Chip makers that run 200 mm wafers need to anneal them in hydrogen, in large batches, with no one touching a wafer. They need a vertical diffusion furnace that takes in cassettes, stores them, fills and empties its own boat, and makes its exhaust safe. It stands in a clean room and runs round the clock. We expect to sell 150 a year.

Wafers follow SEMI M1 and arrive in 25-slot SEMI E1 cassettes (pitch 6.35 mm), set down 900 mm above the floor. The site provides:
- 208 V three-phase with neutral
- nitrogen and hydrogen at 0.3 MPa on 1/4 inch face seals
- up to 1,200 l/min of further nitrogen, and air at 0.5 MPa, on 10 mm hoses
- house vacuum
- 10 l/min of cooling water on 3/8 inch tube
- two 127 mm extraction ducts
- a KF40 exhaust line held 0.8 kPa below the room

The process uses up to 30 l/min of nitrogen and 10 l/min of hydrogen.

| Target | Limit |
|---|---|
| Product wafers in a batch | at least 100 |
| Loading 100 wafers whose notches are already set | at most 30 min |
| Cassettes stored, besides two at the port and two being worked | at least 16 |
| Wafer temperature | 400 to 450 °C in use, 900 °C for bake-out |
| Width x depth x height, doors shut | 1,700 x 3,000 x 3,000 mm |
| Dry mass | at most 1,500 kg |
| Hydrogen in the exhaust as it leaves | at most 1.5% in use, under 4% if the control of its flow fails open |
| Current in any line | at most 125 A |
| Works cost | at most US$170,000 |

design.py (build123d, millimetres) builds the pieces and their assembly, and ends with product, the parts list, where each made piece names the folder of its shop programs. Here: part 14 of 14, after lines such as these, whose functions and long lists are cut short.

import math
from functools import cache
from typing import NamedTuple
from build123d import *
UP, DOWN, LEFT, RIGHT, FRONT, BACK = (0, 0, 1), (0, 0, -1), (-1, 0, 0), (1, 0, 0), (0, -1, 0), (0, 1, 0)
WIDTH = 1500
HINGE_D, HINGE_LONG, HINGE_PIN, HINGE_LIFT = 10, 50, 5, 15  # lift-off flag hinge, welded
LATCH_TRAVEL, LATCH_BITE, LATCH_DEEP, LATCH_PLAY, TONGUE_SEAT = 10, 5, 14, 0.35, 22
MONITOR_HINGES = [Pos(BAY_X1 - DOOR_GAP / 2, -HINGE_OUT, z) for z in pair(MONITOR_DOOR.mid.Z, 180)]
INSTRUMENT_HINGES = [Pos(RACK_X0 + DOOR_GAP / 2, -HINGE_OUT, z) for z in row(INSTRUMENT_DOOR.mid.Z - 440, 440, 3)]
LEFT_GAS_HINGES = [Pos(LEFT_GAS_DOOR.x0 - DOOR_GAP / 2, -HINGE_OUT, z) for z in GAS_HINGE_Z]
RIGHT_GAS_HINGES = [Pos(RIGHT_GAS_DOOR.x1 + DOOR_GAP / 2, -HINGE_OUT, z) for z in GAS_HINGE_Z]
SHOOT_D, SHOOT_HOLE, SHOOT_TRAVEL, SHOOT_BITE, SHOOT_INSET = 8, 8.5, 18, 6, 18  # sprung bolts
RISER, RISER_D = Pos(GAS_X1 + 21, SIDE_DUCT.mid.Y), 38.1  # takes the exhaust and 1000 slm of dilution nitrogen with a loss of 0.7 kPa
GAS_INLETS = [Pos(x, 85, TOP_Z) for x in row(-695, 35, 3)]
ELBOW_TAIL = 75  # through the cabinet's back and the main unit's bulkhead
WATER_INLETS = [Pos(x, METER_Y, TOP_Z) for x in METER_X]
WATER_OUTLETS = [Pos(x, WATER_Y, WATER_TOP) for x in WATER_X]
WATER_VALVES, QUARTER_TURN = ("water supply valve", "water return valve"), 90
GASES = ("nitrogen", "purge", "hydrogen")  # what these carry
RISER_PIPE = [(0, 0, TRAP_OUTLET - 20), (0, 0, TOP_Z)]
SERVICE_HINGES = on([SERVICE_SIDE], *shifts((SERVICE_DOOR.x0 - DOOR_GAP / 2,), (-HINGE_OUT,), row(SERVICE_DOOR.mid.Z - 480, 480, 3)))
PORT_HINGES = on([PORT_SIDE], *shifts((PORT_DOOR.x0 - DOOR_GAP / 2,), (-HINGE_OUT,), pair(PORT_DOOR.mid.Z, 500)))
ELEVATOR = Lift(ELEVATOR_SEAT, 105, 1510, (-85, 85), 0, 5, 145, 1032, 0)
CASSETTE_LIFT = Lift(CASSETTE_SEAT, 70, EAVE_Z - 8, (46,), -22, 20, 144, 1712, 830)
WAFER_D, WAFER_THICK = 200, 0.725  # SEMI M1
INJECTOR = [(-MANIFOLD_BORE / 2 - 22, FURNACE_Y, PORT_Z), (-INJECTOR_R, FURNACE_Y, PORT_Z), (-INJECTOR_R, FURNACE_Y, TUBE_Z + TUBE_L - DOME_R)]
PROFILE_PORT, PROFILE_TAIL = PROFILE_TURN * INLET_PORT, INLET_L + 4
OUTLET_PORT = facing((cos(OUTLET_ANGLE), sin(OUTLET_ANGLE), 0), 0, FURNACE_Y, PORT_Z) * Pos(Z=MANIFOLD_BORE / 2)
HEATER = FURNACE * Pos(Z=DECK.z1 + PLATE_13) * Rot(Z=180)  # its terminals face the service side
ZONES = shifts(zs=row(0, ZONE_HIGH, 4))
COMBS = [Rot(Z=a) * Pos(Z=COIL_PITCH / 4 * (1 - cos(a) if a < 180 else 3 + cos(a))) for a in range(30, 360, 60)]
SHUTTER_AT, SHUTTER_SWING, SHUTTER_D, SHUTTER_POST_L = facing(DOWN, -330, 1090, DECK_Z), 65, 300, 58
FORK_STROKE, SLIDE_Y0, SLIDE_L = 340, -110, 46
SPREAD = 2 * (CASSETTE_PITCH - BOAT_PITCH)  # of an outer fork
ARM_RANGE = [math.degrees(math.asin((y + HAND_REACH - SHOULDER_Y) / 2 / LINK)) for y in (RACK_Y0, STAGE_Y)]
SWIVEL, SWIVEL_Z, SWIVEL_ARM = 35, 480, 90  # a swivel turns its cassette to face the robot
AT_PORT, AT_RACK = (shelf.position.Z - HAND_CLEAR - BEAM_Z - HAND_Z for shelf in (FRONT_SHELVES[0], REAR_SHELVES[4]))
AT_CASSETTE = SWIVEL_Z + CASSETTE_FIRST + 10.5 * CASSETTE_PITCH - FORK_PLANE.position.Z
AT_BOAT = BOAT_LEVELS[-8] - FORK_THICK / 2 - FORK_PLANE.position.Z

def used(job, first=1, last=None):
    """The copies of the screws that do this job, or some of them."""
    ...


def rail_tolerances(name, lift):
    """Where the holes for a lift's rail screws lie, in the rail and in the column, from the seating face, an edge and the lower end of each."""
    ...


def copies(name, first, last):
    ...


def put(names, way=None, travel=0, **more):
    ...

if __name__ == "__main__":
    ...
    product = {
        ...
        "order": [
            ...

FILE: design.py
            {"group": "element", "steps": [
                put(["Coil comb-1"]),
                put(copies("Heating coil", 1, 4), -(HEATER * COMBS[0]).x_axis.direction, 30),
                *[put([f"Coil comb-{k}"], (HEATER * comb).x_axis.direction, 30) for k, comb in enumerate(COMBS[1:], 2)],
            ]},
            {"group": "heater", "steps": [
                put(["Heater flange-1"]),
                put(["Heater shell-1"], UP, 10),
                put(["Water jacket-1", "Water jacket-2"], UP, 1000),
                put(["Lining ring-1"], UP, 980),
                put(["Lining ring-2"], UP, 760),
                put(["Lining ring-3"], UP, 540),
                put(["Lining ring-4"], UP, 320),
                put(["Throat ring-1"], UP, 1000),
                put(["@element"], UP, 1000),
                put([*copies("Terminal bush", 1, 8)], LEFT, 110),
                put([*copies("Coil terminal", 1, 8)], LEFT, 160),
                put([*copies("Zone thermocouple", 1, 4)], (-0.94, -0.342, 0), 150),
                put(["Lining plug-1"], UP, 100),
                put(["Heater lid-1"], UP, 10),
            ]},
            put(["@heater"], path=[(0, 0, 20), (0, 15, 0), (0, 0, 1100)]),
            put([*used("Heater screw", 1, 1)], path=[(0, 0, 27), (-570, 0, 0)]),
            put([*used("Heater screw", 2, 2)], path=[(0, 0, 27), (570, 0, 0)]),
            put([*used("Heater screw", 3, 3)], path=[(0, 0, 27), (570, 0, 0)]),
            put([*used("Heater screw", 4, 4)], path=[(0, 0, 27), (-570, 0, 0)]),
            put(used("Heater lug screw"), LEFT, 160),
            put(used("Earth screw"), path=[(0, 0, 30), (-130, 0, 0)]),
            put(["Leak sensor-2"], path=[(0, 0, 30), (-230, 0, 0)]),
            put(["Hose end-1", "Hose end-2"], path=[(0, 50, 0), (0, 0, 120)]),
            put(["Hose end-5", "Hose end-7"], path=[(0, 20, 0), (-230, 0, 0)]),
            put(["Hose end-6", "Hose end-8"], path=[(0, -20, 0), (-230, 0, 0)]),

            {"group": "process tube", "steps": [
                put(["Manifold-1"]),
                put(["Cooling half ring-1", "Cooling half ring-3"], RIGHT, 220),
                put(["Cooling half ring-2", "Cooling half ring-4"], LEFT, 220),
                put(["Inlet port-1"], LEFT, 70),
                put(["Inlet port-2"], PROFILE_PORT.z_axis.direction, 110),
                put(["Ring link-1"], FRONT, 10),
                put(["Male gland-6"], FRONT, 220),
                put(["Exhaust stub-1"], (0.866, -0.5, 0), 110),
                put(["Hose end-3", "Hose end-4"], FRONT, 70),
                put(["Injector seal-2"], path=[-30 * PROFILE_PORT.z_axis.direction, (0, 0, 60)]),
                put(["Profile thermocouple-1"], path=[-40 * PROFILE_PORT.z_axis.direction, (0, 0, 60)]),
                put(["Injector seal-1"], RIGHT, 410),
                put(["Gas injector-1"], path=[(30, 0, 0), (0, 0, 920)]),
                put(["Main seal-2"], UP, 870),
                put(["Tube cushion-1"], UP, 870),
                {"group": "quartz tube", "steps": [put(["Process tube-1"]), put(["Guide eye-1", "Guide eye-2"], DOWN, 810)]},
                put(["@quartz tube"], UP, 870),
                put(["Main seal-3"], UP, 930),
                put(["Tube clamp-1"], UP, 940),
                put([*used("Tube clamp screw")], UP, 950),
            ]},
            put(["@process tube"], path=[(0, 0, -985), (-800, 0, 0)]),
            put([*used("Hanger screw")], path=[(0, 0, -150), (0, 1830, 0)]),
            put(["Exhaust union-1"], path=[(0, -30, 0), (0, 0, -40), (0, 1980, 0)]),
            put(["Exhaust pipe-1"], FRONT, 710),
            {"group": "feed line", "steps": [
                put(["Feed line-1"]),
                put(["Male gland-5"], UP, 20),
                put(["Nut gland-11"], UP, 30),
            ]},
            put(["@feed line"], path=[(-15, 0, 0), (0, 0, -100), (0, 1980, 0)]),
            put(["Scavenger hood-1"], path=[(0, 0, -140), (0, 60, 0), (-760, 0, 0)]),
            put(used("Hood screw", 1, 2), path=[(0, 0, -160), (-220, 0, 0)]),
            put(used("Hood screw", 3, 4), path=[(0, 0, -160), (-780, 0, 0)]),
            put(["Shutter actuator-1", "Shutter table-1"], path=[(0, 0, -60), (-480, 0, 0)]),
            put([*used("Shutter actuator screw")], path=[(0, 0, -100), (-440, 0, 0)]),
            put(["Shutter post-1"], LEFT, 470),
            put(["Shutter blade-1"], LEFT, 930),
            put([*used("Shutter screw")], path=[(0, 0, -72), (-460, 0, 0)]),
            {"group": "pedestal", "steps": [
                put(["Pedestal plate-1"]),
                put([*copies("Pedestal rod", 1, 3)], UP, 10),
                put([*copies("Pedestal fin", 1, 4)], UP, 180),
                put(["Pedestal plate-2"], UP, 10),
                put(["Boat pin-4"], DOWN, 20),
                put(copies("Boat pin", 1, 3), UP, 20),
            ]},
            put(["@pedestal"], path=[(0, 0, 15), (-800, 0, 0)]),
            {"group": "boat", "steps": [
                put(["Boat plate-1"]),
                put([*copies("Boat rod", 1, 4)], UP, 10),
                put(["Boat plate-2"], UP, 10),
                put(["Wafer-1"], BACK, 220),
            ]},
            put(["@boat"], path=[(0, 0, 10), (-800, 0, 0)]),
            # Stocker and cassette transfer
            {"group": "rear rack", "steps": [
                put(["Rear rack wall-1"]),
                put([*copies("Rear shelf", 1, 7)], UP, 1760),
                put([*copies("Rear nest plate", 1, 7)], FRONT, 250),
                put(["Swivel bracket-1", "Swivel bracket-2"], FRONT, 70),
                put(["Rear rack wall-2"], UP, 2400),
                put(["Rack back-1"], FRONT, 20),
                put(["Swivel actuator-1", "Swivel table-1"], FRONT, 70),
                put(["Swivel actuator-2", "Swivel table-2"], FRONT, 70),
                put([*used("Swivel actuator screw")], path=[(0, 0, 60), (0, -50, 0)]),
                put(["Swivel stage-1", "Swivel stage-2"], FRONT, 200),
                put([*used("Swivel screw")], path=[(0, 0, 23), (0, -60, 0)]),
            ]},
            put(["@rear rack"], UP, 2450),
            put([*used("Rack wall screw", 1, 2)], path=[(150, 0, 0), (0, 0, 1120)]),
            put([*used("Rack wall screw", 3, 4)], path=[(-150, 0, 0), (0, 0, 1120)]),
            {"group": "aligner", "steps": [
                put(["Aligner stand-1"]),
                put(["Wafer aligner-1", "Aligner chuck-1"], UP, 10),
                put([*used("Aligner screw")], DOWN, 210),
            ]},
            put(["@aligner"], path=[(0, 0, 80), (0, 58, 0), (225, 0, 0), (0, 840, 0)]),
            put([*used("Stand screw")], path=[(0, 0, 60), (0, 800, 0)]),
            put(["Wafer-3"], path=[(0, 0, 2), (225, 0, 0), (0, 900, 0)]),
            {"group": "loaded cassette", "steps": [
                put(["Cassette-1"]),
                put(["Wafer-2"], FRONT, 220),
            ]},
            put(["@loaded cassette"], path=[(0, 0, 5), (0, 970, 0)]),
            put(["Cassette-2"], path=[(0, 0, 5), (0, 970, 0)]),
            {"group": "cassette lift", "steps": [
                put(["Cassette column-1"]),
                put(["Cassette rail-1"], UP, 2280),
                put([*used("Cassette rail screw")], RIGHT, 40),
                put(["Guide block-7"], UP, 1450),
                put(["Guide block-8"], UP, 1340),
                put(["Lift buffer-5", "Lift buffer-6"], RIGHT, 50),
                put(["Home sensor-3"], LEFT, 30),
                put(["Lift saddle-2"], UP, 1450),
                put([*used("Block screw", 25, 32)], RIGHT, 40),
                put(["Cassette screw-1", "Lift nut-2"], UP, 2310),
                put([*used("Lift nut screw", 5, 8)], UP, 1260),
                put(["Fixed support-3", "Fixed support race-3"], UP, 350),
                put([*used("Fixed support screw", 9, 12)], RIGHT, 80),
                put(["Free support-3", "Free support race-3"], DOWN, 30),
                put([*used("Free support screw", 5, 6)], RIGHT, 80),
                put(["Lift coupling-3"], UP, 310),
                {"group": "cassette motor", "steps": [
                    put(["Motor plate-3"]),
                    put(["Lift motor-3", "Lift motor shaft-3"], UP, 40),
                    put(used("Lift motor screw", 9, 12), UP, 150),
                ]},
                put(["@cassette motor"], path=[(0, 0, 25), (90, 0, 0)]),
                put([*used("Motor plate screw", 5, 6)], LEFT, 40),
                put([*used("Lift hub screw", 5, 6)], RIGHT, 60),
                put(["Lift cover-2", "Cassette top cover-1"], BACK, 150),
                put([*used("Cassette cover screw")], BACK, 20),
            ]},
            put(["@cassette lift"], path=[(20, 0, 0), (0, 0, 2400)]),
            put([*used("Pad screw", 13, 16)], path=[(-27, 0, 0), (0, 380, 0)]),
            {"group": "cassette arms", "steps": [
                put(["Arm beam-1"]),
                put(["Home sensor-4", "Home sensor-5", "Hand sensor-1", "Hand sensor-2"], DOWN, 30),
                put(["Arm board-1"], FRONT, 20),
                put(used("Arm board screw"), FRONT, 20),
                {"group": "left arm", "steps": [
                    put(["Upper link-1"]),
                    {"group": "left wrist", "steps": [
                        put(["Joint sleeve-2"]),
                        put(["Joint bearing-3", "Joint bearing race-3"], UP, 10),
                        put(["Joint bearing-4", "Joint bearing race-4"], DOWN, 10),
                    ]},
                    put(["@left wrist"], UP, 60),
                    put([*used("Wrist sleeve screw", 1, 3)], DOWN, 60),
                    put(["Wrist shaft-1"], UP, 70),
                    put(["Wrist pulley-1"], DOWN, 20),
                    put(["Pulley set screw-2"], LEFT, 40),
                    put(["Joint shaft-1"], DOWN, 50),
                    put([*used("Shaft screw", 4, 6)], UP, 40),
                    {"group": "left elbow", "steps": [
                        put(["Joint sleeve-1"]),
                        put(["Joint bearing-1", "Joint bearing race-1"], DOWN, 10),
                        put(["Joint bearing-2", "Joint bearing race-2"], UP, 10),
                        put(["Sleeve pulley-1"], UP, 40),
                    ]},
                    put(["@left elbow"], DOWN, 90),
                    put(["Arm belt-2"], in_place="wound"),
                    put(["Link cover-2"], DOWN, 60),
                    put([*used("Link cover screw", 3, 4)], DOWN, 70),
                    {"group": "left lower link", "steps": [
                        put(["Lower link-1"]),
                        {"group": "left shoulder", "steps": [
                            put(["Shoulder shaft-1"]),
                            {"group": "left shoulder sleeve", "steps": [
                                put(["Shoulder sleeve-1"]),
                                put(["Shoulder bearing-1", "Shoulder bearing race-1"], DOWN, 10),
                                put(["Shoulder bearing-2", "Shoulder bearing race-2"], UP, 10),
                                put(["Shoulder pulley-1"], UP, 40),
                            ]},
                            put(["@left shoulder sleeve"], DOWN, 90),
                        ]},
                        put(["@left shoulder"], DOWN, 50),
                        put([*used("Shaft screw", 1, 3)], UP, 30),
                    ]},
                    put(["@left lower link"], DOWN, 60),
                    put([*used("Sleeve screw", 4, 6)], DOWN, 120),
                    put(["Elbow spacer-1"], DOWN, 110),
                    put(["Elbow pulley-1"], DOWN, 30),
                    put(["Pulley set screw-1"], RIGHT, 40),
                    put(["Arm belt-1"], in_place="wound"),
                    put(["Link cover-1"], DOWN, 60),
                    put([*used("Link cover screw", 1, 2)], DOWN, 70),
                    put(["Wrist plate-1"], UP, 20),
                    put([*used("Shaft screw", 7, 9)], UP, 30),
                    put(["Hand ramp-1"], UP, 10),
                    put(["Cassette hand-1"], UP, 10),
                    put([*used("Ramp screw", 1, 2)], UP, 70),
                    put([*used("Ramp screw", 3, 4)], DOWN, 240),
                ]},
                put(["@left arm"], UP, 60),
                put([*used("Sleeve screw", 1, 3)], DOWN, 60),
                put(["Arm coupling-1"], DOWN, 20),
                put(["Coupling housing-1"], DOWN, 60),
                put(["Arm motor-1", "Arm motor shaft-1"], DOWN, 30),
                put([*used("Arm motor screw", 1, 4)], DOWN, 150),
                put([*used("Arm hub screw", 1, 2)], BACK, 50),
                {"group": "right arm", "steps": [
                    put(["Upper link-2"]),
                    {"group": "right wrist", "steps": [
                        put(["Joint sleeve-4"]),
                        put(["Joint bearing-7", "Joint bearing race-7"], UP, 10),
                        put(["Joint bearing-8", "Joint bearing race-8"], DOWN, 10),
                    ]},
                    put(["@right wrist"], UP, 60),
                    put([*used("Wrist sleeve screw", 4, 6)], DOWN, 60),
                    put(["Wrist shaft-2"], UP, 70),
                    put(["Wrist pulley-2"], DOWN, 20),
                    put(["Pulley set screw-4"], RIGHT, 40),
                    put(["Joint shaft-2"], DOWN, 50),
                    put([*used("Shaft screw", 13, 15)], UP, 40),
                    {"group": "right elbow", "steps": [
                        put(["Joint sleeve-3"]),
                        put(["Joint bearing-5", "Joint bearing race-5"], DOWN, 10),
                        put(["Joint bearing-6", "Joint bearing race-6"], UP, 10),
                        put(["Sleeve pulley-2"], UP, 40),
                    ]},
                    put(["@right elbow"], DOWN, 90),
                    put(["Arm belt-4"], in_place="wound"),
                    put(["Link cover-4"], DOWN, 60),
                    put([*used("Link cover screw", 7, 8)], DOWN, 70),
                    {"group": "right lower link", "steps": [
                        put(["Lower link-2"]),
                        {"group": "right shoulder", "steps": [
                            put(["Shoulder shaft-2"]),
                            {"group": "right shoulder sleeve", "steps": [
                                put(["Shoulder sleeve-2"]),
                                put(["Shoulder bearing-3", "Shoulder bearing race-3"], DOWN, 10),
                                put(["Shoulder bearing-4", "Shoulder bearing race-4"], UP, 10),
                                put(["Shoulder pulley-2"], UP, 40),
                            ]},
                            put(["@right shoulder sleeve"], DOWN, 90),
                        ]},
                        put(["@right shoulder"], DOWN, 50),
                        put([*used("Shaft screw", 10, 12)], UP, 30),
                    ]},
                    put(["@right lower link"], DOWN, 60),
                    put([*used("Sleeve screw", 10, 12)], DOWN, 120),
                    put(["Elbow spacer-2"], DOWN, 110),
                    put(["Elbow pulley-2"], DOWN, 30),
                    put(["Pulley set screw-3"], LEFT, 40),
                    put(["Arm belt-3"], in_place="wound"),
                    put(["Link cover-3"], DOWN, 60),
                    put([*used("Link cover screw", 5, 6)], DOWN, 70),
                    put(["Wrist plate-2"], UP, 20),
                    put([*used("Shaft screw", 16, 18)], UP, 30),
                ]},
                put(["@right arm"], UP, 250),
                put([*used("Sleeve screw", 7, 9)], DOWN, 170),
                put(["Arm coupling-2"], DOWN, 130),
                put(["Coupling housing-2"], DOWN, 150),
                put(["Arm motor-2", "Arm motor shaft-2"], DOWN, 110),
                put([*used("Arm motor screw", 5, 8)], DOWN, 150),
                put([*used("Arm hub screw", 3, 4)], FRONT, 230),
            ]},
            put(["@cassette arms"], path=[(0, 0, 600), (-1070, 0, 0)]),
            {"group": "right hand", "steps": [
                put(["Hand ramp-2"]),
                put(["Cassette hand-2"], UP, 10),
                put(used("Ramp screw", 7, 8), DOWN, 70),
            ]},
            put(["@right hand"], UP, 1300),
            put(used("Ramp screw", 5, 6), UP, 1300),
            put([*used("Beam screw", 4, 6)], UP, 1430),
            put(["Stocker energy chain-1"], UP, 2000),
            put(["Chain anchor-2"], UP, 1500),
            put(used("Chain screw", 2, 2), path=[(0, 40, 0), (0, 0, 1500)]),
            put(used("Anchor screw", 2, 2), path=[(0, -40, 0), (0, 0, 1500)]),
            put(["Front rack wall-1"], path=[(3, 0, 0), (0, 0, 2450)]),
            put(["Right rack wall-1"], path=[(-3, 0, 0), (0, 0, 2450)]),
            put([*used("Rack wall screw", 5, 6)], path=[(10, 0, 0), (0, 0, 1120)]),
            put([*used("Rack wall screw", 7, 8)], path=[(-10, 0, 0), (0, 0, 1120)]),
            {"group": "port stage", "steps": [
                put(["Front shelf-1"]),
                put(["Front nest plate-1"], UP, 10),
                put(["Shelf beam-1"], DOWN, 30),
                put(copies("Seat switch", 1, 4), DOWN, 30),
            ]},
            put(["@port stage"], BACK, 390),
            {"group": "middle front shelf", "steps": [
                put(["Front shelf-2"]),
                put(["Front nest plate-2"], UP, 10),
                put(["Shelf beam-2"], DOWN, 30),
            ]},
            put(["@middle front shelf"], BACK, 390),
            {"group": "top front shelf", "steps": [
                put(["Front shelf-3"]),
                put(["Front nest plate-3"], UP, 10),
                put(["Shelf beam-3"], DOWN, 30),
            ]},
            put(["@top front shelf"], BACK, 390),
            put([*used("Front shelf screw", 1, 2), *used("Front shelf screw", 5, 6), *used("Front shelf screw", 9, 10)], path=[(8, 0, 0), (0, 0, -20), (0, 360, 0)]),
            put([*used("Front shelf screw", 3, 4), *used("Front shelf screw", 7, 8), *used("Front shelf screw", 11, 12)], path=[(-8, 0, 0), (0, 0, -20), (0, 360, 0)]),
            # Gas, water and exhaust
            {"group": "gas panel", "steps": [
                put(["Hand valve-1", "Hand valve lever-1"]),
                *[put([f"Hand valve-{k}", f"Hand valve lever-{k}"], UP, 90) for k in (2, 3)],
                put([*copies("Gas filter", 1, 3)], UP, 20),
                *[put([f"Gas regulator-{k}", f"Regulator knob-{k}"], UP, 100) for k in (1, 2, 3)],
                put(["Branch transducer-1"], UP, 20),
                put(["Pressure transducer-1", "Pressure transducer-2"], UP, 130),
                put(["Branch line-1"], UP, 80),
                put(["Nut gland-5"], UP, 50),
                put([*copies("Flow controller", 1, 4)], UP, 20),
                put([*copies("Trim valve", 1, 3), "Open trim valve-1"], UP, 20),
                put([*copies("Air valve", 1, 3), "Open air valve-1"], UP, 20),
                put([*copies("Nut gland", 1, 4)], UP, 20),
                put(["First outlet line-1"], UP, 10),
                put(["Second outlet line-1"], FRONT, 130),
                put(["Weld elbow-1"], FRONT, 130),
                put(["Header nipple-1"], FRONT, 130),
                put(["Male gland-4"], FRONT, 140),
                put(["Check valve-1"], RIGHT, 230),
                put(["Nut gland-6"], RIGHT, 180),
                put(["Header nipple-2"], FRONT, 130),
                put(["Weld tee-1"], FRONT, 130),
                put(["Header union-1"], FRONT, 140),
                put(["Header line-1"], FRONT, 130),
                put(["Weld elbow-2"], UP, 10),
                put(["Weld tee-2"], UP, 20),
                put(["Weld tee-3"], UP, 20),
                put([*copies("Valve bracket", 1, 7)], BACK, 10),
                put([*used("Valve screw")], BACK, 40),
                put([*copies("Flow controller bracket", 1, 4)], BACK, 30),
                put([*used("Flow controller screw")], BACK, 40),
                put(["Gas panel-1"], BACK, 150),
                put(["Grommet-4"], FRONT, 160),
                put([*used("Valve foot screw")], FRONT, 170),
                put([*used("Flow controller foot screw")], FRONT, 170),
                put(["Line clamp-1"], FRONT, 160),
                put([*used("Line clamp screw")], FRONT, 160),
                put(["Mixed gas line-1"], UP, 970),
                put(["Nut gland-7"], UP, 980),
            ]},
            put(["@gas panel"], path=[(0, -150, 0), (30, 0, 0), (0, -550, 0)]),
            put([*used("Gas panel screw")], path=[(0, -10, 0), (0, 0, 40), (0, -560, 0)]),
            {"group": "nitrogen supply", "steps": [
                put(["Nitrogen supply line-1"]),
                put(["Male gland-1"], UP, 1090),
                put(["Nut gland-8"], UP, 10),
            ]},
            put(["@nitrogen supply"], path=[(0, 0, -15), (200, 0, 0), (0, -530, 0)]),
            {"group": "purge supply", "steps": [
                put(["Purge supply line-1"]),
                put(["Male gland-2"], UP, 1090),
                put(["Nut gland-9"], UP, 10),
            ]},
            put(["@purge supply"], path=[(0, 0, -15), (200, 0, 0), (0, -530, 0)]),
            {"group": "hydrogen supply", "steps": [
                put(["Hydrogen supply line-1"]),
                put(["Male gland-3"], UP, 1090),
                put(["Nut gland-10"], UP, 10),
            ]},
            put(["@hydrogen supply"], path=[(0, 0, -15), (100, 0, 0), (0, -530, 0)]),
            put(["Line rest-1"], path=[(330, 0, 0), (0, 0, 20), (0, -340, 0)]),
            put(used("Line rest screw"), path=[(0, 0, 60), (0, -340, 0)]),
            {"group": "water supply", "steps": [
                put(["Water meter-1"]),
                put(["Water drop pipe-1"], UP, 20),
                put(["Water supply pipe-1"], DOWN, 840),
            ]},
            put(["@water supply"], path=[(0, 0, -15), (0, -570, 0)]),
            {"group": "water return", "steps": [
                put(["Water meter-2"]),
                put(["Water drop pipe-2"], UP, 20),
                put(["Water return pipe-1"], DOWN, 840),
            ]},
            put(["@water return"], path=[(0, 0, -15), (0, -570, 0)]),
            put([*used("Water meter screw")], FRONT, 290),
            put(["Water clamp-1"], FRONT, 580),
            put([*used("Water clamp screw")], FRONT, 590),
            put(["Exhaust elbow-1"], FRONT, 270),
            put(["Trap pipe-1"], path=[(246, 0, 0), (0, -230, 0)]),
            put(["Exhaust trap-1"], path=[(30, 0, 0), (0, 0, 40), (0, -280, 0)]),
            put([*used("Trap screw")], path=[(0, 0, 60), (0, -180, 0)]),
            put(["Dilution flow switch-1", "Exhaust pressure switch-1"], path=[(0, 0, 20), (0, -260, 0)]),
            put(["Relief valve-1"], path=[(-150, 0, 0), (0, -260, 0)]),
            put(["Riser sleeve-1"], FRONT, 90),
            {"group": "riser", "steps": [
                put(["Exhaust riser-1"]),
                put(["Exhaust flange-1"], UP, 10),
            ]},
            put(["@riser"], UP, 860),
            put(["Purge stand-1"], path=[(0, 0, 50), (0, -420, 0)]),
            put([*used("Purge stand screw")], path=[(0, 0, 250), (0, -400, 0)]),
            put(["Purge regulator-1", "Purge knob-1", "Purge dial-1"], FRONT, 370),
            put([*used("Purge regulator screw")], FRONT, 370),
            put(["Sample valve-1"], path=[(0, 0, 80), (200, 0, 0), (0, -380, 0)]),
            put(used("Sample valve screw"), path=[(0, 0, 90), (200, 0, 0), (0, -380, 0)]),
            put(["Air regulator-1"], path=[(150, 0, 0), (0, -420, 0)]),
            put(["Pilot valve bank-1"], path=[(250, 0, 0), (0, -420, 0)]),
            put(["Sample line-1"], path=[(0, 0, 15), (100, 0, 0), (0, -400, 0)]),
            put(["Sample filter-1"], path=[(0, 0, 15), (40, 0, 0), (0, -420, 0)]),
            put([*used("Air plate screw", 1, 1)], path=[(0, -10, 0), (-15, 0, 0), (0, -420, 0)]),
            put([*used("Air plate screw", 2, 2)], path=[(0, -10, 0), (100, 0, 0), (0, -420, 0)]),
            put([*used("Air plate screw", 3, 3)], FRONT, 430),
            put([*used("Air plate screw", 4, 4)], FRONT, 430),
            put([*used("Air plate screw", 5, 5)], path=[(0, -10, 0), (-15, 0, 0), (0, -420, 0)]),
            put([*used("Air plate screw", 6, 6)], FRONT, 430),
            put(["Hydrogen detector-1"], path=[(100, 0, 0), (0, -370, 0)]),
            put([*used("Detector screw")], path=[(0, -10, 0), (40, 0, 0), (0, -360, 0)]),
            # Electrics
            put(used("Frame earth screw"), path=[(0, 0, 20), (0, -60, 0)]),
            {"group": "power plate", "steps": [
                put(["Power plate-1"]),
                put(["Main breaker-1", "Circuit protector-1", "Heater contactor-1", "Safety relay-1"], FRONT, 140),
                put([*copies("Thyristor unit", 1, 4)], FRONT, 140),
                put(["Mains terminal-1"], FRONT, 150),
                put([*copies("Servo amplifier", 1, 3)], FRONT, 180),
                put(["Stepper driver-1", "Stepper driver-2"], FRONT, 180),
                put([*used("Power unit screw")], FRONT, 180),
            ]},
            put(["@power plate"], FRONT, 560),
            put([*used("Power plate screw")], FRONT, 570),
            put(["Control transformer-1"], FRONT, 460),
            put(["Backup supply-1"], FRONT, 450),
            put(["DC supply-1"], FRONT, 480),
            put([*used("Supply screw")], path=[(0, 0, 400), (0, -480, 0)]),
            {"group": "controllers", "steps": [
                put(["Controller shelf-1"]),
                {"group": "sequence unit", "steps": [
                    put(["Sequence chassis-1"]),
                    put(["Sequence controller-1"], FRONT, 30),
                    put([*used("Controller screw")], FRONT, 130),
                    put(["Sequence case-1"], FRONT, 130),
                    put([*used("Sequence case screw", 1, 1)], LEFT, 20),
                    put([*used("Sequence case screw", 2, 2)], RIGHT, 20),
                ]},
                put(["@sequence unit"], UP, 10),
                put([*used("Sequence foot screw")], DOWN, 50),
                {"group": "interlock unit", "steps": [
                    put(["Interlock chassis-1"]),
                    put([*copies("Board post", 1, 4)], FRONT, 30),
                    put(["Interlock board-1"], path=[(0, -3, 0), (0, 0, 210)]),
                    put([*used("Board screw")], FRONT, 20),
                    put(["Interlock case-1"], FRONT, 30),
                    put([*used("Interlock case screw", 1, 1)], LEFT, 20),
                    put([*used("Interlock case screw", 2, 2)], RIGHT, 20),
                    put([*copies("Signal socket", 1, 4)], FRONT, 30),
                ]},
                put(["@interlock unit"], UP, 260),
                put([*used("Interlock foot screw")], DOWN, 50),
                put(["Terminal plate-1"], UP, 260),
                put([*used("Terminal plate screw")], UP, 330),
                put(["Terminal strip-1"], UP, 300),
                put([*used("Terminal strip screw")], FRONT, 60),
                put([*copies("Fuse holder", 1, 3)], FRONT, 60),
                put(["Wire duct-1"], UP, 360),
                put([*used("Wire duct screw")], FRONT, 60),
            ]},
            put(["@controllers"], FRONT, 460),
            put([*used("Shelf screw")], path=[(0, 0, 10), (0, -420, 0)]),
            put(["Cross duct-1"], path=[(0, 0, 260), (-100, 0, 0), (0, -430, 0)]),
            put(used("Cross duct screw"), path=[(0, 0, 60), (0, -420, 0)]),
            put(["Kick strip-1"], FRONT, 20),
            put([*used("Kick screw")], FRONT, 30),
            put(["Fascia shelf-1"], FRONT, 320),
            put([*used("Fascia screw")], FRONT, 30),
            put(["Magnetic catch-1", "Magnetic catch-2"], FRONT, 50),
            put(used("Catch screw"), path=[(0, 0, -18), (0, -40, 0)]),
            put(["Pot magnet-1", "Pot magnet-2"], path=[(0, 0, 10), (0, -40, 0)]),
            *[put(names, way, travel) for first, last, way, travel in ((1, 2, FRONT, 70), (3, 3, LEFT, 330), (4, 4, BACK, 70))
              for names in (copies("Door switch", first, last), used("Door switch screw", 2 * first - 1, 2 * last))],
            put(["Draught switch-1"], RIGHT, 300),
            put([*used("Draught switch screw")], RIGHT, 300),
            put(["Fan frame-1", "Fan rotor-1"], path=[(0, 50, 0), (210, 0, 87), (0, -100, 0)]),
            put(["Fan frame-3", "Fan rotor-3"], path=[(0, 50, 0), (210, 0, -87), (0, -100, 0)]),
            put(["Fan frame-2", "Fan rotor-2"], path=[(0, 30, 0), (200, 0, 0), (0, -80, 0)]),
            put([*copies("Fan guard", 1, 3)], UP, 1570),
            put([*used("Fan screw")], FRONT, 30),
            put(["Rack panel-1"], path=[(0, -5, 0), (3.5, 0, 0), (0, -80, 0)]),
            put([*used("Rack screw")], FRONT, 90),
            put(["Temperature controller-1"], FRONT, 300),
            put(["Overheat detector-1"], FRONT, 300),
            put(["Flow readout-1"], FRONT, 300),
            put([*copies("Test socket", 1, 5)], FRONT, 100),
            {"group": "isolator", "steps": [put(["Isolator plate-1"]), put(["Isolator base-1", "Isolator handle-1"], FRONT, 420)]},
            put(["@isolator"], FRONT, 500),
            put(used("Isolator screw"), FRONT, 100),
            put(["Dead front-1"], path=[(0, -25, 0), (6, 0, 35), (0, -480, 0)]),
            put(used("Dead front screw"), FRONT, 100),
            # Doors are hung standing open; their tongues are set with the door shut
            {"group": "instrument door", "steps": [
                put(["Instrument door-1"]),
                put([*copies("Left hinge socket", 1, 3)], UP, 1000),
                put(["Earth tab-2"], BACK, 30),
                put(["Instrument window-1"], BACK, 30),
                put(["Door latch case-1", "Instrument latch bolt-1"], FRONT, 60),
            ]},
            put(["@instrument door"], path=[(0, 0, HINGE_LIFT + 2), (0, -100, 0)], turn={"at": INSTRUMENT_HINGES[0].position, "axis": DOWN, "angle": 100}),
            put(["Door tongue-1"], path=[(-600, 0, 0), (0, -60, 0)]),
            put([*used("Instrument tongue screw")], path=[(0, 12.5, 0), (-180, 0, 0), (0, 0, -520), (-520, 0, 0), (0, 0, 520), (0, -100, 0)]),
            {"group": "monitor door", "steps": [
                put(["Monitor door-1"]),
                put(["Tie loop-1"], BACK, 30),
                put(["Right hinge socket-4", "Right hinge socket-5"], UP, 230),
                put([*copies("Pressure display", 1, 3)], FRONT, 100),
                put([*copies("Meter blank", 1, 5)], FRONT, 100),
                put(["Gas alarm unit-1"], FRONT, 150),
                put(["Monitor latch case-1", "Monitor latch bolt-1"], FRONT, 50),
            ]},
            put(["@monitor door"], path=[(0, 0, HINGE_LIFT + 2), (0, -100, 0)], turn={"at": MONITOR_HINGES[0].position, "axis": UP, "angle": 100}),
            put(["Monitor tongue-1"], path=[(-130, 0, 0), (0, -40, 0)]),
            put([*used("Monitor tongue screw")], path=[(0, 14, 0), (-130, 0, 0), (0, -60, 0)]),
            put(["Gas door seal-1"], FRONT, 70),
            {"group": "right gas door", "steps": [
                put(["Right gas door-1"]),
                put([*copies("Right hinge socket", 1, 3)], UP, 1060),
                put(["Shoot bolt case-1"], BACK, 30),
                put(["Door window-3", "Door window-4"], BACK, 60),
                put(["Tag hook-1", "Tag hook-2"], UP, 970),
            ]},
            put(["@right gas door"], path=[(0, 0, HINGE_LIFT + 2), (0, -100, 0)], turn={"at": RIGHT_GAS_HINGES[0].position, "axis": UP, "angle": 100}),
            put(["Shoot bolt-1"], path=[(0, 0, 60), (-150, 0, 0), (0, -100, 0)]),
            {"group": "left gas door", "steps": [
                put(["Left gas door-1"]),
                put(["Shoot bolt case-2"], BACK, 30),
                put([*copies("Left hinge socket", 4, 6)], UP, 1060),
                put(["Door window-1", "Door window-2"], BACK, 30),
                put(["Gas latch case-1", "Gas latch bolt-1"], FRONT, 60),
            ]},
            put(["@left gas door"], path=[(0, 0, HINGE_LIFT + 2), (0, -100, 0)], turn={"at": LEFT_GAS_HINGES[0].position, "axis": DOWN, "angle": 100}),
            put(["Shoot bolt-2"], path=[(0, 0, -55), (0, 35, 0), (-545, 0, 0), (0, -100, 0)]),
            put(["Door tongue-4"], path=[(0, 30, 0), (-530, 0, 0), (0, -100, 0)]),
            put([*used("Gas tongue screw")], path=[(0, 60, 0), (-200, 0, 0), (0, 0, 1120)]),
            put(["Service door seal-1"], LEFT, 70),
            {"group": "service door", "steps": [
                put(["Service door-1"]),
                put([*copies("Left hinge socket", 7, 9)], UP, 1110),
                put(["Earth tab-4", "Tie loop-4"], RIGHT, 30),
                put(["Boat filter-1"], RIGHT, 40),
                put(used("Boat filter screw"), LEFT, 30),
                put(["Door latch case-2", "Main latch bolt-1"], LEFT, 80),
            ]},
            put(["@service door"], path=[(0, 0, HINGE_LIFT + 2), (-100, 0, 0)], turn={"at": SERVICE_HINGES[0].position, "axis": DOWN, "angle": 100}),
            {"group": "port door", "steps": [
                put(["Port door-1"]),
                put(["Left hinge socket-10", "Left hinge socket-11"], UP, 610),
                put(["Port window-1"], FRONT, 30),
                put(["Door latch case-3", "Main latch bolt-2"], BACK, 80),
            ]},
            put(["@port door"], path=[(0, 0, HINGE_LIFT + 2), (0, 100, 0)], turn={"at": PORT_HINGES[0].position, "axis": DOWN, "angle": 100}),
            put(["Door tongue-2"], path=[(0, 5, 0), (1160, 0, 0)]),
            put(["Door tongue-3"], LEFT, 450),
            put([*used("Main tongue screw", 1, 2)], RIGHT, 1170),
            put([*used("Main tongue screw", 3, 4)], path=[(0, -14, 0), (0, 0, 1330)]),
            # Covers and skins
            put(["Oxygen analyser-1"], FRONT, 270),
            put([*used("Analyser screw")], FRONT, 40),
            put(["Cable screen-1"], path=[(0, 50, 0), (820, 0, 0)]),
            put(used("Cable screen screw"), path=[(0, 70, 0), (650, 0, 0)]),
            put(["Wire duct lid-1"], FRONT, 150),
            put(["Cross duct lid-1"], path=[(0, 0, 260), (-100, 0, 0), (0, -430, 0)]),
            put(["Lower cover-1"], FRONT, 40),
            put([*used("Cover screw")], FRONT, 40),
            put(["Flush pull-3"], FRONT, 30),
            put(["Air filter frame-1", "Air filter mat-1"], FRONT, 30),
            {"group": "upper cover", "steps": [
                put(["Upper cover-1"]),
                put(["Flush pull-1", "Flush pull-2"], FRONT, 30),
            ]},
            put(["@upper cover"], FRONT, 50),
            put(["Duct cover-1"], FRONT, 40),
            put([*used("Duct cover screw")], FRONT, 40),
            put(["Pocket-1"], FRONT, 30),
            put([*used("Pocket screw")], FRONT, 50),
            {"group": "side box cover", "steps": [
                put(["Side box cover-1"]),
                put(["Stop switch-1", "Grey stop button-1"], FRONT, 50),
                put(["Stop switch nut-1"], BACK, 50),
            ]},
            put(["@side box cover"], FRONT, 90),
            put([*used("Side box screw")], FRONT, 50),
            {"group": "roof", "steps": [
                put(["Main roof-1"]),
                put(["Extraction collar-2"], UP, 10),
                put(["Roof filter-1"], UP, 40),
                put([*used("Roof filter screw")], UP, 110),
                put(["Signal tower-1"], UP, 110),
                put([*used("Tower screw")], UP, 200),
            ]},
            put(["@roof"], UP, 50),
            put([*used("Roof screw")], UP, 210),
            {"group": "console", "steps": [
                put(["Console panel-1"]),
                put(["Main controller-1"], BACK, 80),
                put(["Stop switch-2", "Red stop button-1"], BACK, 60),
                put(["Stop switch nut-2"], FRONT, 70),
            ]},
            put(["@console"], BACK, 80),
            put(["Port apron-1"], BACK, 50),
            put([*used("End panel screw")], BACK, 40),
            put(["Side panel-1"], LEFT, 330),
            put(["Side panel-2"], LEFT, 330),
            put(["Side panel-3"], RIGHT, 330),
            put(["Side panel-4"], RIGHT, 330),
            put(["Side panel-5"], RIGHT, 330),
            put([*used("Side panel screw", 1, 8)], LEFT, 320),
            put([*used("Side panel screw", 9, 20)], RIGHT, 320),
            {"group": "heater panel", "steps": [put(["Heater panel-1"]), put(["Earth tab-6"], RIGHT, 30)]},
            put(["@heater panel"], LEFT, 330),
            put([*used("Heater panel screw")], LEFT, 320),
        ],
        "show": [
            {"move": {"port latch": LATCH_TRAVEL, "gas latch": LATCH_TRAVEL, "instrument latch": LATCH_TRAVEL}, "seconds": 0.2},
            {"move": {"port door": 90, "left gas door": 105, "instrument door": 90, "shoot bolt": SHOOT_TRAVEL, "cassette lift": AT_PORT}, "seconds": 0.8},
            {"move": {"port door": 0, "right gas door": 105, "lower fan": 1080, "middle fan": 1080, "upper fan": 1080}, "seconds": 0.7},
            {"move": {"port latch": 0, "left arm": ARM_RANGE[1], "right arm": ARM_RANGE[1], **{f"{gas} valve": QUARTER_TURN for gas in GASES}}, "seconds": 0.5},
            {"move": {"left arm": 0, "right arm": 0, **{f"{gas} regulator": 180 for gas in (*GASES, "dilution")}}, "seconds": 0.5},
            {"move": {"cassette lift": AT_RACK, "left swivel": SWIVEL, "right swivel": SWIVEL, "robot turn": SWIVEL - 90, "robot lift": AT_CASSETTE, "top fork": SPREAD}, "seconds": 0.7},
            {"move": {"left arm": ARM_RANGE[0], "right arm": ARM_RANGE[0], "single fork": FORK_STROKE, "four forks": FORK_STROKE, "aligner chuck": 360}, "seconds": 0.5},
            {"move": {"left arm": 0, "right arm": 0, "single fork": 0, "four forks": 0}, "seconds": 0.5},
            {"move": {"robot turn": 90, "robot lift": AT_BOAT, "top fork": 0}, "seconds": 0.7},
            {"move": {"single fork": FORK_STROKE, "four forks": FORK_STROKE}, "seconds": 0.4},
            {"move": {"single fork": 0, "four forks": 0, "right gas door": 0}, "seconds": 0.6},
            {"move": {"robot turn": 0, "shutter": SHUTTER_SWING, "shoot bolt": 0, "left gas door": 0, "instrument door": 0}, "seconds": 0.7},
            {"move": {"elevator": ELEVATOR.stroke, "gas latch": 0, "instrument latch": 0}, "seconds": 1.5},
        ],
        "tolerances": {
            **rail_tolerances("Elevator", ELEVATOR), **rail_tolerances("Cassette", CASSETTE_LIFT),
            # With the arm clamped square to the saddle, each shoulder screw's seat is reamed through the cheek and the piece behind it; the four stay a set
            "together": [["Elevator cheek", "Elevator arm"], ["Elevator cheek", "Elevator saddle"]],
        },
        "spec": {
            "size": [WIDTH, None, None],
            "grams": 1300000,
            "wafer": WAFER_D, "range_c": [300, 1000], "volts": 208, "watts": 27000, "bar": 3,
            "meets": ["N2", "H2"],
            "wetted": ["Process tube-1", "Gas injector-1", "Manifold-1", "Seal cap-1", "Feed line-1", "Mixed gas line-1", "Exhaust stub-1", "Exhaust pipe-1"],
            "flows": [
                *[{"of": "hydrogen" if gas == "hydrogen" else "nitrogen", "bar": 3, "in": inlet.position + (0, 0, 25), "out": Vector(INJECTOR[-1]) - (0, 0, 5), "open": {f"{gas} valve": QUARTER_TURN}, "bore": 3}
                  for gas, inlet in zip(GASES, GAS_INLETS)],
                {"of": "exhaust gas", "bar": 0, "in": (OUTLET_PORT * Pos(Z=10)).position, "out": RISER.position + RISER_PIPE[1], "bore": 20},
                *[{"of": "water", "bar": 3, "in": inlet.position, "out": elbow.position + (0, ELBOW_TAIL - 5, 0), "open": {valve: 0}, "shut": {valve: QUARTER_TURN}, "bore": 6}
                  for valve, inlet, elbow in zip(WATER_VALVES, WATER_INLETS, WATER_OUTLETS)],  # hoses go on from the elbows
            ],
            "hot": {f"Heating coil-{k}": 1100 for k in range(1, len(ZONES) + 1)},
            "mates": [
                *[[f"Gas bulkhead-{k}", "face seal 1/4 male", inlet.position + (0, 0, 30), UP] for k, inlet in enumerate(GAS_INLETS, 1)],
                ["Exhaust flange-1", "KF40 flange", RISER.position + RISER_PIPE[1] + (0, 0, 20), UP],
                ["Flow controller-1", "MFC foot"],
                ["Wafer-1", "wafer 200"],
                ["Cassette-2", "wafer slots 200"],
            ],
        },
    }
